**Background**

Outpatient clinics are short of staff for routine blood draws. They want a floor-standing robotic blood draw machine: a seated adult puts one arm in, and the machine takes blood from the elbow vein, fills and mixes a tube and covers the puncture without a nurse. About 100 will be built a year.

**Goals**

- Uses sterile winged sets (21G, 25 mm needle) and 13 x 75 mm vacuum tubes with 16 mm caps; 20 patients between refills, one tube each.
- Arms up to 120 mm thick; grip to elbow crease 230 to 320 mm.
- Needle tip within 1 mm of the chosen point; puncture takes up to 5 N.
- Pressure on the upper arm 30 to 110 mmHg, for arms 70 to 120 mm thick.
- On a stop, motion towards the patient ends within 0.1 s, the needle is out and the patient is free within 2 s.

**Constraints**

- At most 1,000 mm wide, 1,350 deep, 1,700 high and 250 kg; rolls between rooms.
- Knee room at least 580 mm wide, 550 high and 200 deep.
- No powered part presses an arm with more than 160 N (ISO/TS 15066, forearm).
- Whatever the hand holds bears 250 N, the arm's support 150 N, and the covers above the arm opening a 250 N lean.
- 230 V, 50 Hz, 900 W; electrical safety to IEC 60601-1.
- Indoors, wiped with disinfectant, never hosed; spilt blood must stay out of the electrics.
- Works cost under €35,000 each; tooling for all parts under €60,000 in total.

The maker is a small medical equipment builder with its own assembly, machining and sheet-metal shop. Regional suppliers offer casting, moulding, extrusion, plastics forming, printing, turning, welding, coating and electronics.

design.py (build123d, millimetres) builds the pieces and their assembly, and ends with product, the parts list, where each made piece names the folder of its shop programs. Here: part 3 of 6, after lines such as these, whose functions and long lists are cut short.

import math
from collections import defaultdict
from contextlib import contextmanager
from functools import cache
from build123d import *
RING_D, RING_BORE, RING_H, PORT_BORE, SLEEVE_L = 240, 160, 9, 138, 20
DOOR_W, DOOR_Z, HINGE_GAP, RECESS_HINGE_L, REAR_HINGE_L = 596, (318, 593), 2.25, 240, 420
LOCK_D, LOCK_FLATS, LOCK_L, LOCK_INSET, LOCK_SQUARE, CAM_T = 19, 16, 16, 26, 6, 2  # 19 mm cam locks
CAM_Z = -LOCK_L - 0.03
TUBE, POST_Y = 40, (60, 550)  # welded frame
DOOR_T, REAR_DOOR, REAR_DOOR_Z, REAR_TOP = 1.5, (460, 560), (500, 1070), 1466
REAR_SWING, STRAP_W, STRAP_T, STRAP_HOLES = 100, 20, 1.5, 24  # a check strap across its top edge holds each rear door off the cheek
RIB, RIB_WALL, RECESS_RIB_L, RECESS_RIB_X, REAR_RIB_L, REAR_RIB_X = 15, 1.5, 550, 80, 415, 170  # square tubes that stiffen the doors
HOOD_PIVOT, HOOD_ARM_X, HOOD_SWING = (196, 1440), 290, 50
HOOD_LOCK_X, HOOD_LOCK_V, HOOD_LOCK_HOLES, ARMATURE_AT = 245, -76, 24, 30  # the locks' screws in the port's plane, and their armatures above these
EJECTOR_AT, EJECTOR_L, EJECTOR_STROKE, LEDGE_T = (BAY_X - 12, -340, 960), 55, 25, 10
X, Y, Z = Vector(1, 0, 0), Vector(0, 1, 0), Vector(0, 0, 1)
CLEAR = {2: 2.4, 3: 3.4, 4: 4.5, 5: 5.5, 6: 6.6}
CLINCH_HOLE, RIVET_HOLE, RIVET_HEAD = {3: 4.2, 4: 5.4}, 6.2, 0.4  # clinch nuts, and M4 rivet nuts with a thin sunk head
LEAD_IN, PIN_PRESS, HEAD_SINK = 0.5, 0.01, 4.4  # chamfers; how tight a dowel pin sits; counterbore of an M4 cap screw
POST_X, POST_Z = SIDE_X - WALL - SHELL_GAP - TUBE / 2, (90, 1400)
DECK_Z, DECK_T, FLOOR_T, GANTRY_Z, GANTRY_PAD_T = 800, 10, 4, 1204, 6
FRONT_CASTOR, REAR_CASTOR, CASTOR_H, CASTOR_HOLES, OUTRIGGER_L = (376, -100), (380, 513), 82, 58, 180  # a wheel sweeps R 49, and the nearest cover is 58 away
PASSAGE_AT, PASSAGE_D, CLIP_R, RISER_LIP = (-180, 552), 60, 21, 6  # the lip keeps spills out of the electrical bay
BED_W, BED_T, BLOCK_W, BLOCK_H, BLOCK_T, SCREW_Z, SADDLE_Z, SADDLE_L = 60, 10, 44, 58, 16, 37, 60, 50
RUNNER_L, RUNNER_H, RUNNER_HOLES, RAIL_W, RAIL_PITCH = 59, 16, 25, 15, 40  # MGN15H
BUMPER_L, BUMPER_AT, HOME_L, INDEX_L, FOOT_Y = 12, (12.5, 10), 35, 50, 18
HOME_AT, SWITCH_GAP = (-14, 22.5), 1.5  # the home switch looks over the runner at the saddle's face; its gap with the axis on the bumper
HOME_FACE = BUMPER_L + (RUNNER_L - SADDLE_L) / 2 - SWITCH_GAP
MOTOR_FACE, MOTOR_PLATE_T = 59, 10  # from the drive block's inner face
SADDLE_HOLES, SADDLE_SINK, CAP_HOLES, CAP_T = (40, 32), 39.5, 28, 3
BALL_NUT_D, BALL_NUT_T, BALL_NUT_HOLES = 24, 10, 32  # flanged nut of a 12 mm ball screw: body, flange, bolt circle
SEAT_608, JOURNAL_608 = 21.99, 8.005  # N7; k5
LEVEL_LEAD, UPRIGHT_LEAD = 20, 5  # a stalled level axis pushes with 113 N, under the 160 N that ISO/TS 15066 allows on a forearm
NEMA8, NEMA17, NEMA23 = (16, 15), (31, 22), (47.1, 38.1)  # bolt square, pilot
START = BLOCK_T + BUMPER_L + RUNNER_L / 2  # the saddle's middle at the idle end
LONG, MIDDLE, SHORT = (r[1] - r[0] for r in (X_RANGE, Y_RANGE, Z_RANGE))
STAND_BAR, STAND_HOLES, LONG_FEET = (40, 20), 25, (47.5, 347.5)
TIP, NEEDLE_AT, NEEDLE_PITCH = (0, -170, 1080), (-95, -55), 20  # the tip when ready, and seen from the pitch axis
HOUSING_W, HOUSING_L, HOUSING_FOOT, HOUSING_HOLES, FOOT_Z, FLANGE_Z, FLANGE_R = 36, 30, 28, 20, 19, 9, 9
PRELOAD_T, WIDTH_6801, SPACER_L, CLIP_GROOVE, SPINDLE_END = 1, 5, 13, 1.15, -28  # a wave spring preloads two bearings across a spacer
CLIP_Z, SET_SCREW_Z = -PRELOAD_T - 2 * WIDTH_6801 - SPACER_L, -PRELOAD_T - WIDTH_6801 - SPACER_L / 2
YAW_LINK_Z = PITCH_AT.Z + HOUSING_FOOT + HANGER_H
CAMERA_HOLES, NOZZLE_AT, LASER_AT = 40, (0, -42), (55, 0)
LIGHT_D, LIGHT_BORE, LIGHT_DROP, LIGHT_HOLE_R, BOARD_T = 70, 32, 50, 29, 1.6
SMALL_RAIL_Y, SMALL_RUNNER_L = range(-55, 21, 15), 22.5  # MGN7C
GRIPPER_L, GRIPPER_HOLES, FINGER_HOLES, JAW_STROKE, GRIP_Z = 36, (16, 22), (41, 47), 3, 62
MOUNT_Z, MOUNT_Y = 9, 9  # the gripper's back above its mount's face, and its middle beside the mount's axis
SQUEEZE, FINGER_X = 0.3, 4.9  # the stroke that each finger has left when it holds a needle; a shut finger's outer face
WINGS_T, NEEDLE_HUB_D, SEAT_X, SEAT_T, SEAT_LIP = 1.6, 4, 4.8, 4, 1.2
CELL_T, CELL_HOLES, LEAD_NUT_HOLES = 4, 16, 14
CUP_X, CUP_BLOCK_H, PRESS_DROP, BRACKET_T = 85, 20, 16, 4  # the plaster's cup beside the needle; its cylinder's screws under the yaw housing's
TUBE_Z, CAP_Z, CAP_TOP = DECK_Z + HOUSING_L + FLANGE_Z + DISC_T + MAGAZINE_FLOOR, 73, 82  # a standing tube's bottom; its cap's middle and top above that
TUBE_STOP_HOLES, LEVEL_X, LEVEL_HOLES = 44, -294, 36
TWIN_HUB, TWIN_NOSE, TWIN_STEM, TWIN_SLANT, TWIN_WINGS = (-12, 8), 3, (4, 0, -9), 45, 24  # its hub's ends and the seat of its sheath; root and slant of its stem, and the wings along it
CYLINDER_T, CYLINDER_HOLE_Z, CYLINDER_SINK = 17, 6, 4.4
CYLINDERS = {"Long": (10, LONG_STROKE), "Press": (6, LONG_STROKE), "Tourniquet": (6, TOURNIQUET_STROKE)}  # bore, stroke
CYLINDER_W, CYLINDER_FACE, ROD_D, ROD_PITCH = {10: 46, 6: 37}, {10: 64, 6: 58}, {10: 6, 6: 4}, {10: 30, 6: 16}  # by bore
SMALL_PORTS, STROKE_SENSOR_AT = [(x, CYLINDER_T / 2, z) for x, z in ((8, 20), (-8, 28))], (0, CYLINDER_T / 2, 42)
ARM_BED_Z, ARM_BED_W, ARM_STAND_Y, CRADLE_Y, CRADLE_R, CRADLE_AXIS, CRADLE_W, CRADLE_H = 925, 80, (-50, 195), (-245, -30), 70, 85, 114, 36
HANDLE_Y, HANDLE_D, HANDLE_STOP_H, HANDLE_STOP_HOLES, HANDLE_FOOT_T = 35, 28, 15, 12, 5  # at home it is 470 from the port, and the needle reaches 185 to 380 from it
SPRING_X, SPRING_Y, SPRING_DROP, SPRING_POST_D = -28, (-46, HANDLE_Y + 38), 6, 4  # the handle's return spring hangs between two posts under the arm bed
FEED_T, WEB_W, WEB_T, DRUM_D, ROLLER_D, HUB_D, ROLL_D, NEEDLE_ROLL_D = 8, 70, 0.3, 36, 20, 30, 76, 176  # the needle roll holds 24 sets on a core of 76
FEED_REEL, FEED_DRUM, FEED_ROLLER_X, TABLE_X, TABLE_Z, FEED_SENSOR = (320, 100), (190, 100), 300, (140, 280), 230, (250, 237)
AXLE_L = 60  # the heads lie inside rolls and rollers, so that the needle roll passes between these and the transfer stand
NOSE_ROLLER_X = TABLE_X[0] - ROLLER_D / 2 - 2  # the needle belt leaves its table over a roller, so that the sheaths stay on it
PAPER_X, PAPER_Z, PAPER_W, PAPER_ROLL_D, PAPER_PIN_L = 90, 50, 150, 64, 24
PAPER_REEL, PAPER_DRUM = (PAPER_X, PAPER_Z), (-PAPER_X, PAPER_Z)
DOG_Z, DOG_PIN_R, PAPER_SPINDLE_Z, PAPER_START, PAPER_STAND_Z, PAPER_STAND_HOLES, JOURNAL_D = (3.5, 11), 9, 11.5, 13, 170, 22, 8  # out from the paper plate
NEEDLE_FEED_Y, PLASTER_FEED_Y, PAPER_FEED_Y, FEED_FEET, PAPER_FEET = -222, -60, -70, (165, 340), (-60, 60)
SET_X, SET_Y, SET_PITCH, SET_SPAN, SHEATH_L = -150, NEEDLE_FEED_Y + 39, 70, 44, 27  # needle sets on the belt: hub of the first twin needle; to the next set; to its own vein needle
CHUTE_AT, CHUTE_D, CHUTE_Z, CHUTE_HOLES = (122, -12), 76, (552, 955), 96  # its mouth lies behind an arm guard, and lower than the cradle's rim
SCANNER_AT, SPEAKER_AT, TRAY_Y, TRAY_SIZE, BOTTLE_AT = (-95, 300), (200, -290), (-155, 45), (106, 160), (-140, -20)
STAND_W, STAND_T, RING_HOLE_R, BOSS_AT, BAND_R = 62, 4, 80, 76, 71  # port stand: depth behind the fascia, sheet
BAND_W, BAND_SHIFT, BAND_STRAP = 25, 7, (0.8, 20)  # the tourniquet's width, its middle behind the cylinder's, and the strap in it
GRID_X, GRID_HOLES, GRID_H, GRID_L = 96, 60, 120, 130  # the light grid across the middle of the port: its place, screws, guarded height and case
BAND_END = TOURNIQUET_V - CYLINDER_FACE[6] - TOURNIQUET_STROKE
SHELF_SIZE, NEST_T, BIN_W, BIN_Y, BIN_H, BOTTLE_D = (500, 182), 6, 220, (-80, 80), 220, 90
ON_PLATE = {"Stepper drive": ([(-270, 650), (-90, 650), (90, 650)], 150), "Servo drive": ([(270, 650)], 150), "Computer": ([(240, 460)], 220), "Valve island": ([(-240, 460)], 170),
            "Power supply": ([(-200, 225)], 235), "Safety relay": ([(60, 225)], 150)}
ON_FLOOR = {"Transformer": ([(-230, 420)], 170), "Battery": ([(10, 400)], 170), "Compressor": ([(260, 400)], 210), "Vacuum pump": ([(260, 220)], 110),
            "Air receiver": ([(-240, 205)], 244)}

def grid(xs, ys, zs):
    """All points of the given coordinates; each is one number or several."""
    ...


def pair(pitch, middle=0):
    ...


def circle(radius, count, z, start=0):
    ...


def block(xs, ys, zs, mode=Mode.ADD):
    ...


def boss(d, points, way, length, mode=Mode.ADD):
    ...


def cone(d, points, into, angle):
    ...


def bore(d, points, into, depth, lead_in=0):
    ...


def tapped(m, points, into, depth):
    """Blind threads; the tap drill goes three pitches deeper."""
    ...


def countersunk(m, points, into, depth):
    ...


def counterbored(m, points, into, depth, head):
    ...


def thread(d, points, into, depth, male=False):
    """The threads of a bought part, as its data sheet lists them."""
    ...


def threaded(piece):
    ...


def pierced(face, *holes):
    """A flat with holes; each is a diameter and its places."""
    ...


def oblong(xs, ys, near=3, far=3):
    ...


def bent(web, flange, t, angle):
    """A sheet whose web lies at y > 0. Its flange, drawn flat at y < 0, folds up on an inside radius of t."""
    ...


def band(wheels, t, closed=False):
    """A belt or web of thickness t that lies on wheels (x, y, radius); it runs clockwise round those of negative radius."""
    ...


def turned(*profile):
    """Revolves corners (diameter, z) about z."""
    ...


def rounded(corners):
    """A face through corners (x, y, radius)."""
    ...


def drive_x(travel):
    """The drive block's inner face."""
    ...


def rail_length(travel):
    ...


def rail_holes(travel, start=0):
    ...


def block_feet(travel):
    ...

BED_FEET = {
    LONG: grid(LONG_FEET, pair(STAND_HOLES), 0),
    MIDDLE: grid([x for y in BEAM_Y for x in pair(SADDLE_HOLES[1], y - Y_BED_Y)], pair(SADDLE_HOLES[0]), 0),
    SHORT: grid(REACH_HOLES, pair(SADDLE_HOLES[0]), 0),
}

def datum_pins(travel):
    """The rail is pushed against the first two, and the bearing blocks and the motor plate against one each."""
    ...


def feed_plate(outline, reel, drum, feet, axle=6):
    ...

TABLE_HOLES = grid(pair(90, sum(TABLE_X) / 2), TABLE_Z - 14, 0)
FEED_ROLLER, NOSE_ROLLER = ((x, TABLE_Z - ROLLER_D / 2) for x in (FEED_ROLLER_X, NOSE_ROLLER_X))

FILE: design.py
def tape_plate(inner_edge, rollers):
    with BuildPart() as plate:
        feed_plate(rounded([(360, 0, 2), (360, 120, 30), (318, 246, 12), (236, 246, 6), (226, TABLE_Z - 1, 6), *inner_edge]), FEED_REEL, FEED_DRUM, FEED_FEET)
        extrude(oblong((230, 290), (35, 185), 15, 15), amount=FEED_T, dir=-Z, mode=Mode.SUBTRACT)
        bore(6, [(*at, 0) for at in rollers], -Z, FEED_T)
        bore(4, [*TABLE_HOLES, (*FEED_SENSOR, 0)], -Z, FEED_T)
    return plate.part


def make_feed_plate():
    return tape_plate([(TABLE_X[0], TABLE_Z - 1, 3), (TABLE_X[0], 0, 2)], [FEED_ROLLER])

def make_needle_plate():
    nose, foot = NOSE_ROLLER_X - 9, FEED_FEET[0] - 15
    return tape_plate([(nose, TABLE_Z - 1, 6), (nose, TABLE_Z - 22, 6), (foot, TABLE_Z - 80, 30), (foot, 0, 2)], [FEED_ROLLER, NOSE_ROLLER])


def make_paper_plate():
    with BuildPart() as plate:
        feed_plate(oblong(pair(2 * PAPER_X + 60), (0, PAPER_Z + 35), 2, 15), PAPER_REEL, PAPER_DRUM, PAPER_FEET, 5 - PIN_PRESS)
    return plate.part


def make_paper_spindle():
    """Its socket sits loosely on a pin or on the motor's shaft, and its journal drops into a stand: it tilts up and out with its roll."""
    body, shoulder = PAPER_W + 2 * (PAPER_START - PAPER_SPINDLE_Z), PAPER_STAND_Z - PAPER_SPINDLE_Z - LEAD_IN
    end = shoulder + FEED_T + 1
    with BuildPart() as spindle_:
        turned((0, 0), (HUB_D, 0), (HUB_D, body - 1), (HUB_D - 2, body), (12, body), (12, shoulder), (JOURNAL_D, shoulder), (JOURNAL_D, end - LEAD_IN), (JOURNAL_D - 1, end), (0, end))
        bore(5.3, [(0, 0, 0)], Z, 4.5)
        cone(5.3, [(0, 0, 4.5)], Z, 118)
        bore(4.2, grid(pair(2 * DOG_PIN_R), 0, 0), Z, 5)  # for the dog's pins
        cone(4.2, grid(pair(2 * DOG_PIN_R), 0, 5), Z, 118)
    return spindle_.part


def make_paper_dog():
    length = DOG_Z[1] - DOG_Z[0]
    with BuildPart() as dog:
        boss(HUB_D - 2, [(0, 0, 0)], Z, length)
        bore(5.05, [(0, 0, 0)], Z, length)
        bore(3 - PIN_PRESS, grid(pair(2 * DOG_PIN_R), 0, 0), Z, length)
        bore(4, [(0, HUB_D / 2, length / 2)], -Y, HUB_D / 2)
    return dog.part


def make_paper_stand():
    with BuildPart() as fork:
        with BuildSketch():
            add(oblong(pair(PAPER_STAND_HOLES + 14), (0, PAPER_Z + 7), 1, 6))
            with Locations((0, PAPER_Z)):
                Circle(JOURNAL_D / 2 + 0.15, mode=Mode.SUBTRACT)
                Rectangle(JOURNAL_D + 0.3, 10, align=(Align.CENTER, Align.MIN), mode=Mode.SUBTRACT)
        extrude(amount=FEED_T)
        tapped(4, grid(pair(PAPER_STAND_HOLES), 0, FEED_T / 2), Y, 12)
    return fork.part


def peel_plate_flats():
    span = pair(TABLE_X[1] - TABLE_X[0])
    return oblong(span, (0, WEB_W + 4), 0, 2), pierced(oblong(span, (0, -18), 0, 3), (CLEAR[4], grid(pair(90), -10, 0))), 2, 90


def make_peel_plate():
    return bent(*peel_plate_flats())


def make_drum():
    with BuildPart() as drum:
        turned((0, 0), (DRUM_D - 1, 0), (DRUM_D, 0.5), (DRUM_D, WEB_W + 3.5), (DRUM_D - 1, WEB_W + 4), (0, WEB_W + 4))
        bore(5.05, [(0, 0, 0)], Z, 14)
        cone(5.05, [(0, 0, 14)], Z, 118)
        bore(4, [(0, DRUM_D / 2, 6)], -Y, DRUM_D / 2)
    return drum.part


def make_reel_hub():
    length = AXLE_L - 0.7
    with BuildPart() as hub:
        turned((8.2, 0), (44, 0), (44, 5), (HUB_D, 5), (HUB_D, length - 2), (HUB_D - 2, length), (8.2, length))
    return hub.part


def make_roller():
    length, seat = WEB_W + 7, AXLE_L - 0.2
    with BuildPart() as roller:
        turned((8.2, 0), (ROLLER_D - 1, 0), (ROLLER_D, 0.5), (ROLLER_D, length - 0.5), (ROLLER_D - 1, length), (14, length), (14, seat), (8.2, seat))
    return roller.part


PLASTER_BEND = (CUP_X - CYLINDER_T / 2 - 2 * BRACKET_T, HOUSING_FOOT - BRACKET_T)  # from the yaw axis to where its bend begins, across and along


def plaster_arm_flats():
    """The web is clamped between wrist arm and yaw housing, with x up; the flange carries the press cylinder."""
    across, along = PLASTER_BEND
    low = -PRESS_DROP - 8
    outline = rounded([(low, 0, 0), (10, 0, 0), (10, across + 18, 4), (low, across + 18, 4)])
    flange = pierced(oblong((low, 10), (0, -along - 21), 0, 4), (4, grid(-PRESS_DROP, pair(STAND_HOLES, -along), 0)))
    return pierced(outline, (CLEAR[4], grid(0, pair(HOUSING_HOLES, across), 0))), flange, BRACKET_T, 90


def make_plaster_arm():
    return bent(*plaster_arm_flats())


def make_cup_block():
    with BuildPart() as holder:
        block(*map(pair, STAND_BAR), (0, CUP_BLOCK_H))
        bore(CLEAR[3], grid(pair(2 * FLANGE_R), 0, 0), Z, CUP_BLOCK_H)
        bore(5, [(0, 0, 0)], Z, CUP_BLOCK_H)
    return holder.part


def make_gauge_block():
    with BuildPart() as gauge:
        extrude(rounded([(-24, -34, 4), (24, -34, 16), (24, 34, 2), (-24, 34, 2)]), amount=12)
        extrude(Pos(0, 0, 8) * oblong((-17, 13), pair(42), 3.5, 3.5), amount=4, mode=Mode.SUBTRACT)
        countersunk(4, grid(0, pair(STAND_HOLES), 8), -Z, 8)
    return gauge.part


def make_chute():
    with BuildPart() as chute:
        turned((CHUTE_D - 3, 0), (CHUTE_D, 0), (CHUTE_D, CHUTE_Z[1] - CHUTE_Z[0]), (CHUTE_D - 3, CHUTE_Z[1] - CHUTE_Z[0]))
    return chute.part


def make_chute_flange():
    with BuildPart() as flange:
        with BuildSketch():
            Circle(CHUTE_D / 2 + 5)
            SlotCenterToCenter(CHUTE_HOLES, 18)
            Circle(CHUTE_D / 2 + 0.1, mode=Mode.SUBTRACT)
            with Locations(grid(pair(CHUTE_HOLES), 0, 0)):
                Circle(CLEAR[4] / 2, mode=Mode.SUBTRACT)
        extrude(amount=2)
    return flange.part


def tray_body(inset):
    with BuildPart(mode=Mode.PRIVATE) as body:
        with BuildSketch(Plane.XY.offset(inset)):
            RectangleRounded(TRAY_SIZE[0] - 2 * inset, TRAY_SIZE[1] - 2 * inset, 16 - inset)
        extrude(amount=30, taper=-5)
        fillet(body.edges().group_by(Axis.Z)[0], 7 - inset)
    return body.part


def make_drip_tray():
    with BuildPart() as tray:
        add(tray_body(0))
        add(tray_body(2), mode=Mode.SUBTRACT)
        split(bisect_by=Plane.XY.offset(20), keep=Keep.BOTTOM)
    return tray.part


# ---------------------------------------------------------------- bought parts, to their catalogue sizes
NEMA17_HOLES = thread(3, grid(pair(NEMA17[0]), pair(NEMA17[0]), 0), -Z, 4.5)
GEARMOTOR_HOLES = thread(3, grid(pair(CAP_HOLES), pair(CAP_HOLES), 0), -Z, 7)
SCREW_END = thread(8, [(0, 0, -14)], -Z, 7, male=True)
THREADS = {
    "Stepper": NEMA17_HOLES, "Brake stepper": NEMA17_HOLES, "Gearmotor": GEARMOTOR_HOLES, "Brake gearmotor": GEARMOTOR_HOLES,
    "Needle stepper": thread(2, grid(pair(NEMA8[0]), pair(NEMA8[0]), 0), -Z, 4),
    "Long ball screw": SCREW_END, "Middle ball screw": SCREW_END, "Short ball screw": SCREW_END,
    **{f"{size} runner": thread(3, grid(pair(RUNNER_HOLES), pair(RUNNER_HOLES), RUNNER_H), -Z, 4) for size in ("Long", "Middle", "Short", "Float")},
    "Needle runner": thread(2, grid(pair(8), pair(12), 8), -Z, 2.5),
    "Load washer": thread(2, grid(0, pair(LEAD_NUT_HOLES), CELL_T), -Z, CELL_T - 0.5),
    **{f"{size} piston": thread(3, grid(pair(2 * FLANGE_R), 0, 0), -Z, 8) for size in CYLINDERS},
    **dict.fromkeys(("Piston finger", "Mate finger"), thread(2, grid(4.9, 0, FINGER_HOLES), -X, 4)),
    "Bumper": thread(3, [(0, 0, 0)], -Z, 6, male=True),
    "Home switch": thread(8, [(0, 0, 0)], -Z, HOME_L, male=True), "Index switch": thread(8, [(0, 0, 0)], -Z, INDEX_L, male=True),
    **dict.fromkeys(("Fibre sensor", "Plaster sensor"), thread(4, [(0, 0, 0)], -Z, FEED_T, male=True)),
    "Lock barrel": thread(LOCK_D, [(0, 0, 0)], -Z, LOCK_L, male=True), "Barrel nut": thread(LOCK_D, [(0, 0, 0)], Z, 3), "Lock plug": thread(4, [(0, 0, CAM_Z - CAM_T)], Z, 8),
    "Hose barb": thread(3, [(0, 0, 0)], -Z, 4, male=True), "Holding magnet": thread(5, [(0, 0, 0)], Z, 12), "Magnet keeper": thread(4, [(0, 0, 0)], Z, 6),
    "Axle": thread(6, [(0, 0, 0)], -Z, 9, male=True),
    "Nozzle": thread(5, [(0, 0, 0)], -Z, 10, male=True), "Laser": thread(5, [(0, 0, 0)], -Z, 10, male=True), "Suction cup": thread(5, [(0, 0, 0)], -Z, 5, male=True),
    "Earth stud": thread(4, [(0, 0, 0)], -Z, 6, male=True),
    "Rivet nut": thread(4, [(0, 0, -3.5)], -Z, 6.5), "Bearing nut": thread(8, [(0, 0, 0)], Z, 6.5),
    "Light spacer": thread(3, [(0, 0, 0)], -Z, 6, male=True) + thread(3, [(0, 0, LIGHT_DROP)], -Z, 7),
    "Board spacer": thread(3, [(0, 0, 0)], -Z, 6, male=True) + thread(3, [(0, 0, 10)], -Z, 7),
    "Stop button": thread(22, [(0, 0, 0)], -Z, 12, male=True), "Button nut": thread(22, [(0, 0, 0)], Z, 3),
    "Small pulley": thread(3, [(0, 8, 4)], -Y, 6), "Large pulley": thread(4, [(0, 12, 4)], -Y, 9),
    "Tourniquet strap": thread(4, grid(pair(2 * BAND_R), BAND_END, 0), Y, 9),
    "Hinge rotor": thread(4, grid(0, pair(18), 0), -X, 6),
    "Hood lock": thread(4, grid(pair(HOOD_LOCK_HOLES), 0, 0), -Z, 11), **dict.fromkeys(("Light grid sender", "Light grid receiver"), thread(4, grid(0, pair(GRID_HOLES), 0), Z, 10)),
    **dict.fromkeys(("Long spring post", "Short spring post"), thread(4, [(0, 0, 0)], -Z, 5, male=True)),
    "Fan": thread(4, grid(pair(82.5), pair(82.5), 0), Z, 10), "Knob": thread(4, [(0, 0, 0)], Z, 9),
}
STANDARD = {"Cap screw": "ISO4762", "Button screw": "ISO7380", "Sunk screw": "ISO10642", "Set screw": "ISO4026"}


def hexagon(across, z, height, mode=Mode.ADD):
    extrude(Face(Wire.make_polygon(circle(across / math.sqrt(3), 6, z))), amount=height, dir=Z, mode=mode)


def make_screw(name):
    kind, size = name.rsplit(" M", 1)
    m, length = map(int, size.split("x"))
    key, tip = {2: 1.5, 3: 2.5, 4: 3, 5: 4, 6: 5}[m], [(0, -length), (0.77 * m, -length), (m, 0.12 * m - length)]
    with BuildPart() as screw:
        if kind == "Cap screw":
            head = {2: 3.8, 3: 5.5, 4: 7, 5: 8.5, 6: 10}[m]
            turned(*tip, (m, 0), (head, 0), (head, 0.9 * m), (0.9 * head, m), (0, m))
            hexagon(key, 0.45 * m, m, Mode.SUBTRACT)
        elif kind == "Button screw":
            turned(*tip, (m, 0), (1.9 * m, 0), (1.9 * m, 0.1 * m), (1.5 * m, 0.38 * m), (0.9 * m, 0.55 * m), (0, 0.55 * m))
            hexagon(0.8 * key, 0.15 * m, m, Mode.SUBTRACT)
        elif kind == "Sunk screw":
            turned(*tip, (m, -0.62 * m), (2.24 * m, 0), (0, 0))
            hexagon(0.8 * key, -0.45 * m, m, Mode.SUBTRACT)
        else:
            turned(*tip, (m, 0), (0, 0))
            hexagon(m / 2, -m / 2, m, Mode.SUBTRACT)
    return screw.part


def make_ring(inside, outside, height):
    with BuildPart() as ring:
        turned((inside, 0), (outside, 0), (outside, height), (inside, height))
    return ring.part


def make_nut(d, across, height):
    with BuildPart() as nut:
        hexagon(across, 0, height)
        bore(d, [(0, 0, 0)], Z, height)
    return nut.part


def make_rivet_nut():
    """As set in a 2 mm wall."""
    return make_round((4.4, 0), (RIVET_HOLE + 2 * RIVET_HEAD, 0), (RIVET_HOLE, -RIVET_HEAD), (RIVET_HOLE, -2), (7.4, -2), (7.4, -3.2), (6, -3.5), (6, -10), (4, -10), (4, -3.5), (4.4, -3.5))


def make_clinch_nut(m, across, height):
    return make_round((m, -0.9), (CLINCH_HOLE[m], -0.9), (CLINCH_HOLE[m], 0), (across, 0), (across, height), (m, height))


def make_weld_stud():
    """Its wide flange stays bare and seats the ring lug."""
    return make_round((0, 0), (13, 0), (13, 1.5), (9, 1.5), (9, 3), (7, 3), (7, 7), (4, 7), (4, 12), (0, 12))


def make_grommet(hole, wall, lip=2):
    return make_round((hole - 4, lip), (hole + 5, lip), (hole + 5, 0), (hole, 0), (hole, -wall), (hole + 1.6, -wall), (hole - 1, -wall - 3), (hole - 4, -wall - 3))


def make_pin(d, length):
    return make_round((0, 0), (0.8 * d, 0), (d, 0.1 * d), (d, length - 0.1 * d), (0.8 * d, length), (0, length))


def make_clip():
    with BuildPart() as clip:
        turned((9, 0), (18.5, 0), (18.5, 1.1), (9, 1.1))
        block(pair(7.6), (0, 10), (0, 1.1), Mode.SUBTRACT)
    return clip.part


def make_spacer(piece, length):
    with BuildPart() as spacer:
        hexagon(5.5, 0, length)
        threaded(piece)
    return spacer.part


def make_stud(piece, *profile):
    """A round part on its own thread."""
    with BuildPart() as part:
        turned(*profile)
        threaded(piece)
    return part.part


def make_axle():
    return make_stud("Axle", (0, 0), (7.98, 0), (7.98, AXLE_L), (13, AXLE_L), (13, AXLE_L + 5.5), (0, AXLE_L + 5.5))


def make_spring_post(piece, reach):
    """The spring's hook lies behind its head."""
    return make_stud(piece, (0, 0), (6, 0), (6, reach - 4), (SPRING_POST_D, reach - 4), (SPRING_POST_D, reach + 4), (6, reach + 4), (6, reach + 5), (0, reach + 5))


def make_laser():
    aim = Vector(LASER_AT[0], 0, YAW_LINK_Z - TIP[2] - 10)
    with BuildPart() as laser:
        hexagon(10, 0, 8)
        with Locations((0, 0, 10)):
            Sphere(5.5)
        boss(8, [(0, 0, 10)], aim, 26)
        threaded("Laser")
    return laser.part


def make_rail(travel):
    with BuildPart() as rail:
        block((0, rail_length(travel)), pair(RAIL_W), (0, 10))
        for side in (-1, 1):
            block((0, rail_length(travel)), (side * 6.3, side * 8), (6, 8), Mode.SUBTRACT)
        counterbored(3, grid(rail_holes(travel), 0, 10), -Z, 10, 4.5)
    return rail.part


def make_runner():
    with BuildPart() as runner:
        block(pair(RUNNER_L), pair(32), (4, RUNNER_H))
        block(pair(RUNNER_L), pair(15.06), (0, 10.03), Mode.SUBTRACT)
        for side in (-1, 1):
            block(pair(RUNNER_L), (side * 6.35, side * 8), (6.03, 7.97))
        threaded("Long runner")
    return runner.part


def make_needle_rail():
    span = (SMALL_RAIL_Y[0] - 5, SMALL_RAIL_Y[-1] + 5)
    with BuildPart() as rail:
        block(span, pair(7), (0, 4.8))
        for side in (-1, 1):
            block(span, (side * 2.9, side * 4), (2.8, 3.8), Mode.SUBTRACT)
        counterbored(2, grid(SMALL_RAIL_Y, 0, 4.8), -Z, 4.8, 2.3)
    return rail.part


def make_needle_runner():
    with BuildPart() as runner:
        block(pair(SMALL_RUNNER_L), pair(17), (1.5, 8))
        block(pair(SMALL_RUNNER_L), pair(7.06), (0, 4.83), Mode.SUBTRACT)
        for side in (-1, 1):
            block(pair(SMALL_RUNNER_L), (side * 2.95, side * 4), (2.83, 3.77))
        threaded("Needle runner")
    return runner.part


def make_ball_screw(travel):
    """z = 0 is the shoulder at the driven end."""
    span = drive_x(travel) - BLOCK_T + 2
    with BuildPart() as screw:
        turned((0, -33), (6, -33), (6, -21), (8, -21), (8, -14), (JOURNAL_608, -14), (JOURNAL_608, 0), (12, 0), (12, span), (JOURNAL_608, span), (JOURNAL_608, span + 9), (0, span + 9))
    return screw.part


def make_ball_nut(length):
    with BuildPart() as nut:
        turned((12.06, -length), (BALL_NUT_D, -length), (BALL_NUT_D, 0), (40, 0), (40, BALL_NUT_T), (12.06, BALL_NUT_T))
        block(pair(30), pair(42), (-length, BALL_NUT_T), Mode.INTERSECT)
        bore(CLEAR[4], grid(0, pair(BALL_NUT_HOLES), 0), Z, BALL_NUT_T)
    return nut.part


def make_coupling():
    with BuildPart() as coupling:
        turned((6, 0), (19, 0), (19, -8), (16, -8), (16, -17), (19, -17), (19, -25), (5, -25), (5, -12), (6, -12))
    return coupling.part


def motor_case(square, length, pilot, shaft):
    """A stepper behind its face z = 0: end bells, stack, encoder cap, and the socket toward +y."""
    extrude(oblong(pair(square), pair(square), square / 12, square / 12), amount=length, dir=-Z)
    for x, y, _ in grid(pair(square), pair(square), 0):
        block(pair(square / 6, x), pair(square / 6, y), (-0.15 * length, -0.6 * length), Mode.SUBTRACT)
    boss(pilot, [(0, 0, 0)], Z, 1.6)
    block(pair(square / 3), (0, square / 2 + 5), (2 - length, 10 - length))
    bore(shaft + 0.06, [(0, 0, 2)], -Z, 0.7 * length)
    bore(square / 2 + 0.4, [(0, 0, -0.2 * length + 0.1)], -Z, 0.35 * length + 0.2)


def make_stepper(piece, square, length, pilot, shaft):
    with BuildPart() as motor:
        motor_case(square, length, pilot, shaft)
        threaded(piece)
    return motor.part


def make_store_stepper():
    with BuildPart() as motor:
        motor_case(57, 76, NEMA23[1], 6.35)
        for x, y, _ in grid(pair(57), pair(57), 0):
            block(pair(19, x), pair(19, y), (-5, -76), Mode.SUBTRACT)
        bore(5, grid(pair(NEMA23[0]), pair(NEMA23[0]), 0), -Z, 5)
    return motor.part


def make_rotor(square, length, shaft, out, hollow=0):
    with BuildPart() as rotor:
        boss(shaft, [(0, 0, out)], -Z, out + 0.6 * length)
        boss(square / 2, [(0, 0, -0.2 * length)], -Z, 0.35 * length)
        if hollow:
            bore(hollow, [(0, 0, out)], -Z, out + 10)
        else:
            block(pair(shaft), (shaft / 2 - 0.5, shaft), (out - 16, out), Mode.SUBTRACT)
    return rotor.part


def make_gearmotor(length):
    """Flange, strain wave gearhead, motor, and the encoder with its socket at the end."""
    with BuildPart() as motor:
        extrude(oblong(pair(HOUSING_W), pair(HOUSING_W)), amount=7, dir=-Z)
        turned((0, 1.5), (19.44, 1.5), (19.44, -1), (30, -1), (30, -28), (21, -28), (21, -29), (22, -29), (22, -56), (20, -56), (20, -length), (0, -length))
        block(pair(12), pair(6), (-length, -length - 4))
        bore(6.06, [(0, 0, 2)], -Z, 10)
        bore(16.2, [(0, 0, -7.9)], -Z, 6.2)
        threaded("Gearmotor")
    return motor.part


def make_gear_output():
    with BuildPart() as output:
        turned((0, 22), (6, 22), (6, -8), (16, -8), (16, -14), (0, -14))
        block(pair(6), (-2.5, -3), (12, 22), Mode.SUBTRACT)
    return output.part


def make_lead_screw():
    with BuildPart() as screw:
        boss(3.5, [(0, 0, -10)], Z, 96)
    return screw.part


def make_lead_nut():
    with BuildPart() as nut:
        extrude(oblong(pair(12), pair(20), 4, 4), amount=3)
        boss(7.8, [(0, 0, 0)], -Z, 9)
        bore(3.56, [(0, 0, 3)], -Z, 12)
        bore(CLEAR[2], grid(0, pair(LEAD_NUT_HOLES), 0), Z, 3)
    return nut.part


def make_load_washer():
    """Its two ears are screwed to the slide and the nut to its free middle, so no screw bridges or preloads the gauged webs."""
    with BuildPart() as cell:
        extrude(oblong(pair(CELL_HOLES + 6), pair(12), 2, 2), amount=CELL_T)
        extrude(oblong(pair(12), pair(20), 4, 4), amount=CELL_T)
        block(pair(12.4), pair(22), (0, 0.5), Mode.SUBTRACT)
        bore(8.2, [(0, 0, 0)], Z, CELL_T)
        bore(CLEAR[2], grid(pair(CELL_HOLES), 0, 0), Z, CELL_T)
        threaded("Load washer")
    return cell.part


def cylinder_ports(size):
    """Where the push-in fittings stand on its M5 ports, and which way."""
    d, stroke = CYLINDERS[size]
    return (grid(CYLINDER_W[d] / 2, 0, (18, stroke + 20)), X) if size == "Long" else (SMALL_PORTS, Y)


def make_cylinder(size):
    """Twin-rod air cylinder; its back is z = 0. Those that bear on the patient have a stroke sensor."""
    d, stroke = CYLINDERS[size]
    length = CYLINDER_FACE[d] + stroke - 9
    with BuildPart() as body:
        extrude(oblong(pair(CYLINDER_W[d]), pair(CYLINDER_T), 2, 2), amount=length)
        bore(d, grid(pair(ROD_PITCH[d]), 0, 15), Z, stroke + 8)
        bore(ROD_D[d] + 0.06, grid(pair(ROD_PITCH[d]), 0, 15), Z, length)
        counterbored(4, grid(pair(STAND_HOLES), CYLINDER_T / 2, CYLINDER_HOLE_Z), -Y, CYLINDER_T, CYLINDER_SINK)
        boss(8, *cylinder_ports(size), 6)
        if size != "Long":
            block(pair(8), (0, CYLINDER_T / 2 + 6), (STROKE_SENSOR_AT[2] - 5, STROKE_SENSOR_AT[2] + stroke))
    return body.part


def make_piston(size):
    """Its plate's face is z = 0."""
    d, stroke = CYLINDERS[size]
    with BuildPart() as piston:
        extrude(oblong(pair(CYLINDER_W[d] - 2), pair(15), 2, 2), amount=8, dir=-Z)
        boss(ROD_D[d], grid(pair(ROD_PITCH[d]), 0, -8), -Z, CYLINDER_FACE[d] + stroke - 23)
        boss(d - 0.06, grid(pair(ROD_PITCH[d]), 0, 15 - CYLINDER_FACE[d] - stroke), Z, 8)
        threaded(size + " piston")
    return piston.part


def make_gripper():
    with BuildPart() as body:
        extrude(oblong(pair(24), pair(12), 1, 1), amount=GRIPPER_L)
        for side in (-1, 1):
            block((side * 0.9, side * (4.9 + JAW_STROKE)), pair(6.06), (30, GRIPPER_L), Mode.SUBTRACT)
            block((side * 0.9, side * (4.9 + JAW_STROKE)), pair(9.06), (29.97, 33.03), Mode.SUBTRACT)
        block(pair(22), pair(8.06), (24.97, 30), Mode.SUBTRACT)
        bore(CLEAR[3], grid(pair(GRIPPER_HOLES[0]), -6, GRIPPER_HOLES[1]), Y, 12)
        boss(6, [(-12, 0, 8)], -X, 3)
    return body.part


def make_finger(piston):
    with BuildPart() as finger:
        block((0.9, 4.9), pair(6), (30, 50))
        block((0.9, 4.9), pair(9), (30, 33))
        block((-4.9, 4.9), (0.5, 3), (26, 29.9))  # its rack
        block((0.9, 4.9), (0.5, 3), (26, 30))
        if piston:
            block((4.9, 8), pair(8), (25, 29.9))
        threaded("Mate finger")
    return finger.part


def make_needle():
    """21G, 0.8 x 25, with its wings folded up; the tip is the origin and it points to +z."""
    with BuildPart() as needle:
        turned((0, 0), (0.8, -3), (0.8, -25), (2.4, -25), (NEEDLE_HUB_D, -28), (NEEDLE_HUB_D, -47), (0, -47))
        block(pair(WINGS_T), (0, 9), (-28, -40))
    return needle.part


def sheath_seat(play=0):
    return oblong(pair(4.4 + play), pair(2.6 + play), 1, 1)


def make_twin_needle():
    """The tube's end of a needle set; it points to +z. Its slanted stem has the vein needle's hub and wings, so the needle clamp carries it too."""
    stem = Plane(TWIN_STEM, x_dir=X.rotate(Axis.Y, TWIN_SLANT), z_dir=Y)
    with BuildPart() as needles:
        block(pair(2 * (FINGER_X + SQUEEZE)), (-2, 3), TWIN_HUB)
        for side in (-1, 1):
            block(pair(16), (-2, 3), (side * 6.15, side * TWIN_HUB[1]))
        extrude(Pos(0, 0, TWIN_HUB[1]) * sheath_seat(0.04), amount=TWIN_NOSE)
        boss(NEEDLE_HUB_D, [TWIN_STEM], stem.x_dir, TWIN_WINGS + 7)
        extrude(stem * Pos(TWIN_WINGS, 0) * Face.make_rect(12, WINGS_T), amount=9)
        for at, d, length in ((-0.7, 1.6, 22), (1, 0.9, 16)):  # blood, in a rubber sleeve that shuts it between tubes; suction
            boss(d, [(at, 0, TWIN_HUB[1])], Z, length)
            with Locations((at, 0, TWIN_HUB[1] + 1 + length)):
                Cone(d / 2, 0, 2)
    return needles.part


def make_twin_sheath():
    """Grips the hub's nose, clear of the cannulas, and stays on the belt when the clamp draws the needle out backward."""
    with BuildPart() as sheath:
        extrude(oblong(pair(6), pair(NEEDLE_HUB_D), 1, 1), amount=SHEATH_L)
        extrude(sheath_seat(), amount=SHEATH_L - 1, mode=Mode.SUBTRACT)
    return sheath.part


def make_blood_tube():
    with BuildPart() as tube:
        turned((0, 0), (6, 0), (11, 2), (13, 6), (13, 75), (11, 75), (11, 6), (6, 1.5), (0, 1.5))
    return tube.part


def make_tube_cap():
    with BuildPart() as cap:
        turned((13, CAP_Z - 9), (16, CAP_Z - 9), (16, CAP_Z + 8), (14, CAP_Z + 9), (6, CAP_Z + 9), (6, 75), (13, 75))
    return cap.part


def make_pulley(piece, d, hub, shaft):
    """GT2, for a 6 mm belt; the hub's end is z = 0."""
    with BuildPart() as pulley:
        turned((shaft, 0), (hub, 0), (hub, 8), (d + 4, 8), (d + 4, 9), (d, 9), (d, 16), (d + 4, 16), (d + 4, 17), (shaft, 17))
        threaded(piece)
    return pulley.part


PULLEY_D = (63.2, 12.2)  # 100 and 20 teeth


def make_web(wheels, width=WEB_W, t=WEB_T, closed=False):
    with BuildPart() as web:
        extrude(band(wheels, t, closed), amount=width, dir=Z)
    return web.part


FEED_PATH = [(*FEED_ROLLER, ROLLER_D / 2), (TABLE_X[0], TABLE_Z - 2, 2), (*FEED_DRUM, DRUM_D / 2)]
NEEDLE_PATH = [(*FEED_REEL, NEEDLE_ROLL_D / 2), (*FEED_ROLLER, ROLLER_D / 2), (*NOSE_ROLLER, ROLLER_D / 2), (*FEED_DRUM, DRUM_D / 2)]
CRADLE_TOP = ARM_BED_Z + CRADLE_H - DECK_Z
PAPER_PATH = [(*PAPER_REEL, PAPER_ROLL_D / 2), (CRADLE_W / 2 - 2, CRADLE_TOP - 2, 4), (0, ARM_BED_Z + CRADLE_AXIS - DECK_Z - 10, WEB_T + 10 - CRADLE_R),
              (2 - CRADLE_W / 2, CRADLE_TOP - 2, 4), (*PAPER_DRUM, HUB_D / 2)]


def make_plaster():
    with BuildPart() as plaster:
        extrude(oblong(pair(20), pair(60), 8, 8), amount=0.6)
    return plaster.part


def hairpin(thick, leg):
    """The edge of a band that arches over the port, with two straight legs."""
    with BuildSketch(mode=Mode.PRIVATE) as edge:
        with Locations((0, -leg)):
            SlotCenterToCenter(2 * leg, 2 * BAND_R + thick, rotation=90)
            SlotCenterToCenter(2 * leg, 2 * BAND_R - thick, rotation=90, mode=Mode.SUBTRACT)
            Rectangle(4 * BAND_R, leg + 2 * BAND_R, align=(Align.CENTER, Align.MAX), mode=Mode.SUBTRACT)
    return edge.face()


def make_band_tube():
    """The flat silicone tube that lies on the skin, drawn over the strap."""
    with BuildPart() as tube:
        extrude(hairpin(BAND_STRAP[0] + 2, 30), amount=BAND_W / 2, both=True)
        extrude(hairpin(BAND_STRAP[0], 30), amount=BAND_STRAP[1] / 2, both=True, mode=Mode.SUBTRACT)
    return tube.part


def make_tourniquet_strap():
    """Nylon from end fitting to end fitting: it holds the loop open, and stretches 0.1 under the band's pull."""
    with BuildPart() as strap:
        extrude(hairpin(BAND_STRAP[0], -BAND_END - 10), amount=BAND_STRAP[1] / 2, both=True)
        boss(8, grid(pair(2 * BAND_R), BAND_END, 0), Y, 20)
        threaded("Tourniquet strap")
    return strap.part


def make_camera():
    with BuildPart() as camera:
        extrude(oblong(pair(29), pair(29), 2, 2), amount=30)
        extrude(pierced(oblong(pair(48), pair(10)), (CLEAR[3], grid(pair(CAMERA_HOLES), 0, 0))), amount=3)
        turned((0, 30), (25.4, 30), (25.4, 34), (29, 34), (29, 64), (24, 64), (22, 62), (0, 62))  # C-mount lens
        block((-19, -14), (-13, -5), (14, 22))
    return camera.part


def make_castor():
    with BuildPart() as castor:
        extrude(Pos(0, 0, CASTOR_H) * pierced(oblong(pair(73), pair(73), 6, 6), (CLEAR[6], grid(pair(CASTOR_HOLES), pair(CASTOR_HOLES), 0))), amount=5, dir=-Z)
        turned((0, 28), (64, 28), (64, 62), (54, CASTOR_H - 5), (0, CASTOR_H - 5))
        boss(50, [(-12, 26, 27)], X, 24)
        boss(14, [(0, -16, 10)], Z, 20)
        boss(40, [(0, -16, 0)], Z, 10)
    return castor.part


def make_hinge_leaf(side, t, length):
    """Half of a cranked piano hinge along x, for a sheet of thickness t: side is -1 on the cabinet and 1 on the door."""
    with BuildPart() as leaf:
        block(pair(length), (side * (HINGE_GAP - 1), side * 18), (-t - 1, -t))
        for k in range(side > 0, 7, 2):
            span = (length * (k / 7 - 0.5) + 0.1, length * ((k + 1) / 7 - 0.5) - 0.1)
            boss(3.6, [(span[0], 0, 0)], X, span[1] - span[0])
            block(span, (side * (HINGE_GAP - 1), side * HINGE_GAP), (-t, 0))
        boss(2 + 0.06 * (side > 0), [(-length / 2, 0, 0)], X, length, Mode.SUBTRACT if side > 0 else Mode.ADD)
    return leaf.part


def make_door_strap():
    """It hangs in a loop behind the shut door; x points up and z out of the cabinet."""
    drop, end, neck = REAR_DOOR[1] / 2 * math.sin(math.radians(REAR_SWING / 2)) - 16, STRAP_HOLES / 2 + 7, STRAP_HOLES / 2 - 7
    with BuildPart() as strap:
        with BuildSketch(Plane.XZ.shift_origin((0, 0, -STRAP_T / 2))):
            with BuildLine():
                FilletPolyline((end, 0), (neck, 0), (-end, -RIB - 12), (-drop, -RIB - 12), radius=3)
                ThreePointArc((-drop, -RIB - 12), (-drop - 4.5, -RIB - 7.5), (-drop, -RIB - 3))
                FilletPolyline((-drop, -RIB - 3), (-end - 24, -RIB - 3), (-end - 1, 0), (-neck, 0), radius=3)
            trace(line_width=STRAP_T)
        extrude(amount=STRAP_W / 2, both=True)
        bore(CLEAR[4], grid(pair(STRAP_HOLES), 0, 0), -Z, STRAP_T)
    return strap.part


def make_catch(t):
    with BuildPart() as catch:
        block(pair(46), (-14, 18), (-t - 10, -t))
        block(pair(46), (-14, -1), (-t - 1, -DOOR_T))
    return catch.part


def make_lock():
    with BuildPart() as barrel:
        turned((0, 0), (23, 0), (23, 1), (19, 3), (0, 3))
        threaded("Lock barrel")
        for side in (-1, 1):
            block(pair(LOCK_D), (side * LOCK_FLATS / 2, side * LOCK_D), (-LOCK_L, 0), Mode.SUBTRACT)
        bore(12.06, [(0, 0, 3)], -Z, LOCK_L + 3)
        bore(14.06, [(0, 0, 3)], -Z, 2.03)
    return barrel.part


def make_lock_plug():
    with BuildPart() as plug:
        turned((0, CAM_Z), (12, CAM_Z), (12, 1), (14, 1), (14, 3), (0, 3))
        block(pair(LOCK_SQUARE), pair(LOCK_SQUARE), (CAM_Z, CAM_Z - CAM_T + 0.2))
        block(pair(8), pair(1.6), (-8, 3), Mode.SUBTRACT)
        threaded("Lock plug")
    return plug.part


def make_lock_cam(t):
    """Cranked to lie behind a wall of thickness t."""
    tip, behind = LOCK_INSET + 9, -t - 0.3
    with BuildPart() as cam:
        with BuildSketch(Plane.XZ):
            Polygon((-8, CAM_Z - CAM_T), (19, CAM_Z - CAM_T), (19, behind - CAM_T), (tip, behind - CAM_T), (tip, behind), (19 - CAM_T, behind), (19 - CAM_T, CAM_Z), (-8, CAM_Z), align=None)
        extrude(amount=7, both=True)
        block(pair(LOCK_SQUARE + 0.05), pair(LOCK_SQUARE + 0.05), (CAM_Z, CAM_Z - CAM_T), Mode.SUBTRACT)
    return cam.part


def make_ejector():
    """Its plunger points along z, and its back toward +x."""
    with BuildPart() as case:
        block(pair(24), pair(24), (-EJECTOR_L, 0))
        bore(8.06, [(0, 0, 0)], -Z, 10)
        bore(14.06, [(0, 0, -10)], -Z, EJECTOR_STROKE + 4)
    return case.part


def make_hood_lock():
    """About its screws; its pole face is z = 0."""
    with BuildPart() as lock:
        extrude(oblong(pair(40), (-10, ARMATURE_AT + 18)), amount=24, dir=-Z)
        threaded("Hood lock")
    return lock.part


def make_light_grid():
    """It stands on its back; its row of lenses looks along x, through the gap behind the port's sleeve."""
    beam = STAND_W - SLEEVE_L - 2
    with BuildPart() as case:
        extrude(oblong(pair(12), pair(GRID_L), 2, 2), amount=beam + 5)
        block((5, 6), pair(GRID_H), pair(3, beam), Mode.SUBTRACT)
        threaded("Light grid sender")
    return case.part


def make_grip_switch():
    """About the handle's axis, where the fingers close on it."""
    with BuildPart() as switch:
        turned((HANDLE_D, 8), (HANDLE_D + 5, 8), (HANDLE_D + 5, 88), (HANDLE_D, 88))
        block(pair(14), (0, HANDLE_D), (0, 100), Mode.INTERSECT)
    return switch.part

def make_cable_clip():
    """About its screw; the loom runs along x."""
    with BuildPart() as clip:
        block((-6, 15), pair(16), (0, 3))
        boss(2 * CLIP_R - 3, [(5, 0, CLIP_R)], X, 10)
        bore(2 * CLIP_R - 7, [(5, 0, CLIP_R)], X, 10)
        bore(CLEAR[4], [(0, 0, 0)], Z, 3)
        bore(8.5, [(0, 0, 3)], -Z, 1)
    return clip.part


def make_torque_hinge():
    drop = HOOD_PIVOT[1] - POST_Z[1]
    with BuildPart() as hinge:
        boss(32, [(-6.1, 0, 0)], -X, 25)
        block((-30, -10), pair(24), (-drop, 0))
        block((-46, -10), pair(32), (-drop, 4 - drop))
        bore(10.06, [(-6, 0, 0)], -X, 22)
        bore(22.06, [(-11.95, 0, 0)], -X, 12.1)
        bore(CLEAR[4], grid(-38, pair(20), -drop), Z, 4)
    return hinge.part


def make_hinge_rotor():
    with BuildPart() as rotor:
        boss(30, [(0, 0, 0)], -X, 6)
        boss(10, [(0, 0, 0)], -X, 27)
        boss(22, [(-12, 0, 0)], -X, 12)
        threaded("Hinge rotor")
    return rotor.part


def footplate(pitch, width):
    extrude(pierced(oblong(pair(pitch + 14), pair(width)), (CLEAR[4], grid(pair(pitch), 0, 0))), amount=2)


def make_case(piece, width, height, fins):
    """A cased unit on a flanged base, with ribs on its top and a row of sockets on each long side."""
    pitch = {**ON_PLATE, **ON_FLOOR}[piece][1]
    with BuildPart() as case:
        footplate(pitch, width)
        block(pair(pitch - 16), pair(width), (2, height))
        block(pair(pitch - 30), pair(width + 16), (10, 26))
        for k in range(fins):
            block(pair(4, (k - (fins - 1) / 2) * (pitch - 24) / fins), pair(width), (height - 6, height), Mode.SUBTRACT)
    return case.part


def make_transformer():
    with BuildPart() as transformer:
        footplate(ON_FLOOR["Transformer"][1], 150)
        turned((0, 2), (150, 2), (150, 75), (130, 88), (50, 88), (40, 80), (0, 80))
        block(pair(44), pair(154), (42, 58))
    return transformer.part


def make_pump(piece, d):
    """A motor on rubber feet between two pump heads."""
    pitch = ON_FLOOR[piece][1]
    with BuildPart() as pump:
        footplate(pitch, d)
        boss(d / 5, grid(pair(pitch / 2), pair(d / 2), 2), Z, d / 3)
        boss(d, [(15 - pitch / 2, 0, 0.65 * d)], X, pitch - 30)
        for x in pair(pitch - 30 - d / 2):
            block(pair(d / 2 - 2, x), pair(0.7 * d), (0.7 * d, 1.5 * d))
    return pump.part


def make_receiver():
    pitch = ON_FLOOR["Air receiver"][1]
    with BuildPart() as receiver:
        boss(100, [(12 - pitch / 2, 0, 58)], X, pitch - 24)
        fillet(receiver.edges().filter_by(GeomType.CIRCLE), 25)
        for x in pair(pitch / 2):
            block(pair(12, x), pair(50), (0, 18))
        footplate(pitch, 50)
    return receiver.part


def make_level_sensor():
    """Its window looks toward -y."""
    with BuildPart() as sensor:
        footplate(LEVEL_HOLES, 20)
        extrude(oblong(pair(20), pair(20), 2, 2), amount=120)
        block(pair(6), (-10, -9), (48, 112), Mode.SUBTRACT)
    return sensor.part


def make_scanner():
    with BuildPart() as scanner:
        footplate(56, 30)
        extrude(oblong(pair(40), pair(30), 4, 4), amount=105)
        block((-20, -18), pair(20), (70, 98), Mode.SUBTRACT)
    return scanner.part


def make_speaker():
    with BuildPart() as speaker:
        footplate(76, 64)
        turned((0, 2), (60, 2), (34, 16), (34, 28), (0, 28))
        cone(50, [(0, 0, 0)], Z, 130)
    return speaker.part


def make_fan():
    with BuildPart() as fan:
        extrude(pierced(oblong(pair(92), pair(92), 4, 4), (86, [(0, 0)])), amount=25)
        boss(36, [(0, 0, 2)], Z, 21)
        with Locations((0, 0, 12)), PolarLocations(30, 7):
            Box(28, 20, 1.2, rotation=(40, 0, 0))
        threaded("Fan")
    return fan.part


def make_socket(depth, mouths):
    with BuildPart() as socket:
        extrude(pierced(oblong(pair(50), pair(56)), (CLEAR[3], grid(pair(40), 0, 0))), amount=2)
        extrude(oblong(pair(28), pair(48), 2, 2), amount=depth, dir=-Z)
        for w, h, y in mouths:
            block(pair(w), pair(h, y), (-12, 2), Mode.SUBTRACT)
    return socket.part


def make_isolator():
    with BuildPart() as isolator:
        add(make_socket(40, []))
        with BuildSketch(Plane.YZ):
            Polygon((-16, 2), (16, 2), (16, 3), (0, 4), (-16, 8), align=None)
        extrude(amount=8, both=True)
    return isolator.part


def make_slab(length, width, depth):
    with BuildPart() as slab:
        extrude(oblong(pair(length), pair(width), 2, 2), amount=depth, dir=-Z)
    return slab.part


def make_sharps_bin():
    with BuildPart() as bin_:
        extrude(oblong(pair(BIN_W), BIN_Y, 15, 15), amount=BIN_H)
        extrude(Pos(0, 0, 2) * oblong(pair(BIN_W - 4), (BIN_Y[0] + 2, BIN_Y[1] - 2), 13, 13), amount=BIN_H - 4, mode=Mode.SUBTRACT)
        bore(CHUTE_D + 16, [(0, 0, BIN_H)], -Z, 3)  # in the middle, so that it fits either way round
    return bin_.part


def make_round(*profile):
    with BuildPart() as part:
        turned(*profile)
    return part.part


def ball_track(d, width, play=0):
    low, high = pair(1.5 - play, width / 2)
    return (d + play, low), (d + play - 0.8, low), (d + play - 0.8, high), (d + play, high)


def make_inner_ring(shaft, d, width):
    return make_round((shaft, 0), (d, 0), *ball_track(d, width), (d, width), (shaft, width))


def make_outer_ring(d, race, outside, width, play=0.06):
    return make_round((d + play, 0.3), (race, 0.3), (race, 0), (outside, 0), (outside, width), (race, width), (race, width - 0.3), (d + play, width - 0.3), *ball_track(d, width, play)[::-1])


# ---------------------------------------------------------------- where each copy stands, what it moves with, and how it comes in
UNDER_RAILS, OVER_BLOCKS = TUBE + 5, SADDLE_Z + 15  # how far a screw comes to be clear of them
places, bodies = defaultdict(list), defaultdict(list, frame=[])
joins, joints, stops, slings, springs, couples, drives, cables, benches, sockets = [], [], [], [], [], [], [], [], [[]], defaultdict(list)


def facing(point, way, x_dir=None):
    return Plane(point, x_dir=x_dir, z_dir=way).location


def short(vector):
    return [round(v, 4) for v in vector]


class Station:
    """A place to build at, on one body. Places and ways are in its own axes."""

    def __init__(self, origin=Location(), body="frame"):
        self.origin, self.body = origin, body

    def sub(self, at=Location(), body=None):
        return Station(self.origin * at, body or self.body)

    def point(self, *xyz):
        return (self.origin * Pos(*xyz)).position

    def way(self, way):
        return self.point(*way) - self.origin.position

    def copy(self, piece, at=Location(), body=None):
        places[piece].append(self.origin * at)
        name = f"{piece}-{len(places[piece])}"
        bodies[body or self.body].append(name)
        return name

    def fit(self, names, way=Z, travel=40, **more):
        straight = {} if "path" in more else {"from": short(self.way(way)), "travel": travel}
        benches[-1].append({"put": names, **straight, **more} if benches[-1] else {"put": names})
        return names

    def put(self, piece, at=Location(), way=Z, travel=40, body=None, **more):
        return self.fit([self.copy(piece, at, body)], way, travel, **more)[0]

    def screws(self, piece, points, way=Z, body=None, extra=1, **more):
        length = piece.rpartition("x")[2]
        return self.fit([self.copy(piece, facing(p, way), body) for p in points], way, int(length) + extra if length.isdigit() else 12, **more)

    @contextmanager
    def aside(self, name, way=Z, travel=40, **more):
        """Builds a group on the bench, then fits it."""
        benches.append([])
        yield self
        steps = benches.pop()
        benches[-1].append({"group": name, "steps": steps})
        self.fit(["@" + name], way, travel, **more)

    def joint(self, name, kind, axis=Z, at=(0, 0, 0), **more):
        joints.append({"name": name, "type": kind, "on": self.body, "moves": name, "at": short(self.point(*at)), "axis": short(self.way(axis)), **more})

    def socket(self, name, point, way):
        """Where a lead or hose plugs in."""
        sockets[name].append((self.body, self.point(*point), self.way(way)))


def join(how, first, *others):
    joins.extend([first, other, how] for other in others)


def drive(joint, by, rated, peak, speed, brake=False):
    drives.append({"joint": joint, "by": by, "rated": rated, "peak": peak, "speed": speed, "brake": brake})


def clinch_nuts(st, host, m, points, way=Z):
    join("press", host, *st.fit([st.copy(f"Clinch nut M{m}", facing(p, way)) for p in points], way, 4))


def pins(st, host, points, piece="Datum pin"):
    join("press", host, *st.fit([st.copy(piece, Pos(p)) for p in points], Z, 12))


def weld_stud(st, host, name, point, way, piece="Weld stud"):
    """One end of an earth strap."""
    join("weld", st.put(piece, facing(point, way), way, 5), host)  # stud-welded before coating, and masked
    st.socket(name + " earth", Vector(point) + way * 12, way)


def earth_stud(st, name, point, way, leads=1):
    st.put("Earth stud", facing(point, way), way, UNDER_RAILS + 12)
    for _ in range(leads):
        st.socket(name + " earth", Vector(point) + way * 12, way)


def bearing(st, size, z, shaft, body, travel):
    outer, inner = st.fit([st.copy(f"Outer ring {size}", Pos(0, 0, z)), st.copy(f"Inner ring {size}", Pos(0, 0, z), body)], -Z, travel)
    join("press", inner, shaft)
    return outer


def stepper(st, name, body, brake=False):
    case, rotor, length = ("Brake stepper", "Brake stepper rotor", 85) if brake else ("Stepper", "Stepper rotor", 60)
    st.socket(name, (0, 26, 6 - length), Y)
    return st.fit([st.copy(case), st.copy(rotor, body=body)], -Z, 26)


def guide(st, size, travel, start, at, body):
    """A rail along x from start, and its runner at x = at."""
    _, runner = st.fit([st.copy(f"{size} rail", Pos(start, 0, 0)), st.copy(f"{size} runner", Pos(at, 0, 0), body)], Z, 20)
    holes = rail_holes(travel, start)
    covered = [x for x in holes if abs(x - at) < RUNNER_L / 2 + 3]
    shift = (max(covered) + 34 if at < start + rail_length(travel) / 2 else min(covered) - 34) - at
    st.screws("Cap screw M3x12", grid([x for x in holes if x not in covered], 0, 5.5), extra=15)
    st.screws("Cap screw M3x12", grid(covered, 0, 5.5), extra=15, aside={runner: short(st.way(X * shift))})


def carriage(st, size, travel, at, body):
    """A bed with its rail and saddle."""
    saddle = st.sub(Pos(at, 0, 0), body)
    pins(st.sub(Pos(0, 0, 2 - BED_T)), st.put(f"{size} bed"), datum_pins(travel))
    guide(st, size, travel, BLOCK_T + 1, at, body)
    saddle.put("Saddle")
    saddle.screws("Cap screw M3x8", grid(pair(RUNNER_HOLES), pair(RUNNER_HOLES), SADDLE_Z - SADDLE_SINK), extra=SADDLE_SINK + 1)
    return saddle


def bed_screws(st, travel, room=OVER_BLOCKS):
    """Their holes let the bed be lined up before they are tightened."""
    st.screws("Cap screw M4x12", [(x, y, -HEAD_SINK) for x, y, _ in BED_FEET[travel]], extra=room)


def linear_module(st, name, reach, lead=LEVEL_LEAD, speed=100, brake=False):
    """Bed, rail, ball screw and stepper of one axis. Gives the top of its saddle."""
    travel = reach[1] - reach[0]
    size, at, turning = {LONG: "Long", MIDDLE: "Middle", SHORT: "Short"}[travel], START - reach[0], name + " screw"
    idle, driven = st.sub(facing((BLOCK_T, 0, SCREW_Z), X, Y)), st.sub(facing((drive_x(travel), 0, SCREW_Z), -X, -Y))
    bumper, feet = [(BUMPER_AT[0], BUMPER_AT[1] - SCREW_Z, 0)], [(x, y, z + HEAD_SINK) for x, y, z in block_feet(travel)]
    saddle, home = carriage(st, size, travel, at, name), idle.sub(Pos(HOME_AT[0], HOME_AT[1] - SCREW_Z))
    screw, nut = st.fit([driven.copy(f"{size} ball screw", body=turning), saddle.copy(f"{size} ball nut", facing((SADDLE_L / 2, 0, SCREW_Z), X, Y))], X, at + 25)
    saddle.screws("Button screw M4x20", grid(SADDLE_L / 2 + BALL_NUT_T, 0, pair(BALL_NUT_HOLES, SCREW_Z)), X)
    with driven.aside(f"{name} fixed bearing", -Z, 50):
        housing = driven.put("Bearing block")
        for z in (-14, -7):
            outer, inner = driven.fit([driven.copy("Outer ring 608", Pos(0, 0, z)), driven.copy("Inner ring 608", Pos(0, 0, z), turning)], Z, 16)
            join("press", inner, screw)
            join("press", outer, housing)
        driven.put("Bearing cap", travel=10)
        driven.screws("Cap screw M3x10", grid(pair(CAP_HOLES), pair(CAP_HOLES), CAP_T))
        driven.screws("Bumper", bumper)
    driven.put("Bearing nut", Pos(0, 0, -20.5), -Z, 22, turning)
    coupling = driven.put("Coupling", Pos(0, 0, -22), -Z, 14, turning)
    steady = bearing(idle, "608", -9, screw, turning, 10)
    with idle.aside(f"{name} idle bearing", -Z, 30):
        join("press", steady, idle.put("Idle block"))
        idle.screws("Bumper", bumper)
        home.put("Home switch", Pos(0, 0, HOME_FACE), -Z, HOME_L)
        home.put("Lock nut", travel=HOME_FACE + 3)
    st.screws("Cap screw M4x12", feet[:4], -Z, extra=HEAD_SINK + 1)
    face = driven.sub(Pos(0, 0, -MOTOR_FACE))
    with face.aside(f"{name} motor", -Z, 30):
        face.put("Motor plate")
        motor = stepper(face.sub(Rot(0, 0, 90)), name, turning, brake)
        face.screws("Cap screw M3x14", grid(pair(NEMA17[0]), pair(NEMA17[0]), MOTOR_PLATE_T))
    st.screws("Cap screw M4x12", feet[4:], -Z, extra=HEAD_SINK + 1)
    join("clamp", coupling, screw, motor[1])
    home.socket(name + " home", (-4, 0, -BLOCK_T - 2), -X)
    st.joint(name, "slide", X, (at, 0, RUNNER_H), range=list(reach))
    driven.joint(turning, "hinge")
    couples.append({"follows": turning, "drive": name, "ratio": 360 / lead, "between": [screw, nut], "unit": True})
    thrust = 0.9 * 2 * math.pi * 200 / lead  # from 200 N mm at speed, 400 at rest
    drive(name, motor, int(thrust), int(2 * thrust), speed, brake)
    return saddle.sub(Pos(0, 0, SADDLE_Z))


def bearing_unit(st, piece, name):
    shaft = st.put(piece, body=name)
    st.put("Bearing cap", way=-Z, travel=66)
    st.put("Preload spring", Pos(0, 0, -PRELOAD_T), -Z, 62)
    bearing(st, "6801", -PRELOAD_T - WIDTH_6801, shaft, name, 62)
    st.put("Bearing spacer", Pos(0, 0, CLIP_Z + WIDTH_6801), -Z, 62, name)
    bearing(st, "6801", CLIP_Z, shaft, name, 62)
    join("snap", st.put("Clip", Pos(0, 0, CLIP_Z - 1.1), -Y, 18, name), shaft)
    st.put("Spindle housing", way=-Z, travel=62)


def rotary_joint(st, name, reach, brake=False):
    """Spindle, bearings and gearmotor of one axis. Gives the face of its flange."""
    case, output, length = ("Brake gearmotor", "Brake gear output", 80) if brake else ("Gearmotor", "Gear output", 66)
    back = st.sub(Pos(0, 0, -HOUSING_L))
    bearing_unit(st, "Spindle", name)
    motor = back.fit([back.copy(case), back.copy(output, body=name)], -Z, 26)
    st.screws("Cap screw M3x40", grid(pair(CAP_HOLES), pair(CAP_HOLES), CAP_T))
    st.put("Set screw M3x4", facing((0, -6.5, SET_SCREW_Z), -Y), -Y, 18, name)
    back.socket(name, (0, 0, -4 - length), -Z)
    st.joint(name, "hinge", range=reach)
    drive(name, motor, 1.5, 3, 360, brake)  # 25 mN m through 100:1 at 60 per cent
    return st.sub(Pos(0, 0, FLANGE_Z), name)


def cylinder(st, name, size, bar=4.5, pulls=False):
    """pulls: it works on its rod side. Gives the face of its plate."""
    (d, stroke), (ports, way) = CYLINDERS[size], cylinder_ports(size)
    plate = st.sub(Pos(0, 0, CYLINDER_FACE[d] + stroke), name)
    unit = st.fit([st.copy(f"{size} cylinder"), plate.copy(f"{size} piston")], Y, 20)
    for port in ports:
        st.socket(name, Vector(port) + way * 6, way)
    if size != "Long":
        st.socket(name + " sensor", Vector(STROKE_SENSOR_AT) + Y * 6, Y)
    st.joint(name, "slide", range=[0, stroke])
    area = 2 * math.pi / 4 * (d**2 - pulls * ROD_D[d] ** 2)
    drive(name, unit, int(area * (bar - 1) / 10), int(area * (bar - 0.5) / 10), 150)  # the seals take 0.5 to 1 bar
    return plate


def cylinder_screws(st, piece="Cap screw M4x20"):
    st.screws(piece, grid(pair(STAND_HOLES), CYLINDER_T / 2 - CYLINDER_SINK, CYLINDER_HOLE_Z), Y, extra=CYLINDER_SINK + 1)


def gripper(st, name, held=0):
    """held: how far the work keeps each finger off the end of its stroke. Gives the places of the two fingers."""
    sides = [st.sub(Pos(held, 0, 0), name), st.sub(Rot(0, 0, 180) * Pos(held, 0, 0), name + " mate")]
    body, finger, mate = st.fit([st.copy("Gripper"), sides[0].copy("Piston finger"), sides[1].copy("Mate finger")], -Y, 15)
    st.socket(name, (-15, 0, 8), -X)
    for side, way in zip(sides, (X, -X)):
        st.joint(side.body, "slide", way, (0, 0, GRIPPER_L), range=[-held, JAW_STROKE - held])
    couples.append({"follows": name + " mate", "drive": name, "ratio": 1, "between": [mate, finger], "unit": True})
    drive(name, [body, finger], 11, 17, 20)
    st.screws("Cap screw M3x16", grid(pair(GRIPPER_HOLES[0]), -6, GRIPPER_HOLES[1]), -Y)
    return sides


def blood_tube(st, **way):
    tube, _ = st.fit([st.copy("Blood tube"), st.copy("Tube cap")], **way)
    return tube


def tube_gripper(st, name, pad, jaws=("Tube jaw", "Tube jaw")):
    mount = st.sub(Rot(0, 0, -90))
    mount.put("Gripper mount", travel=10)
    st.screws("Cap screw M3x10", grid(pair(2 * FLANGE_R), 0, 5))
    for side, piece in zip(gripper(mount.sub(Pos(0, MOUNT_Y, MOUNT_Z)), name), jaws):
        with side.aside(side.body + " jaw", X, 12):
            jaw = side.put(piece)
            join("glue", side.put(pad, facing((9, 0, GRIP_Z), -X, Y), -X, 8), jaw)
        side.screws("Cap screw M2x10", grid(12, 0, FINGER_HOLES), X)
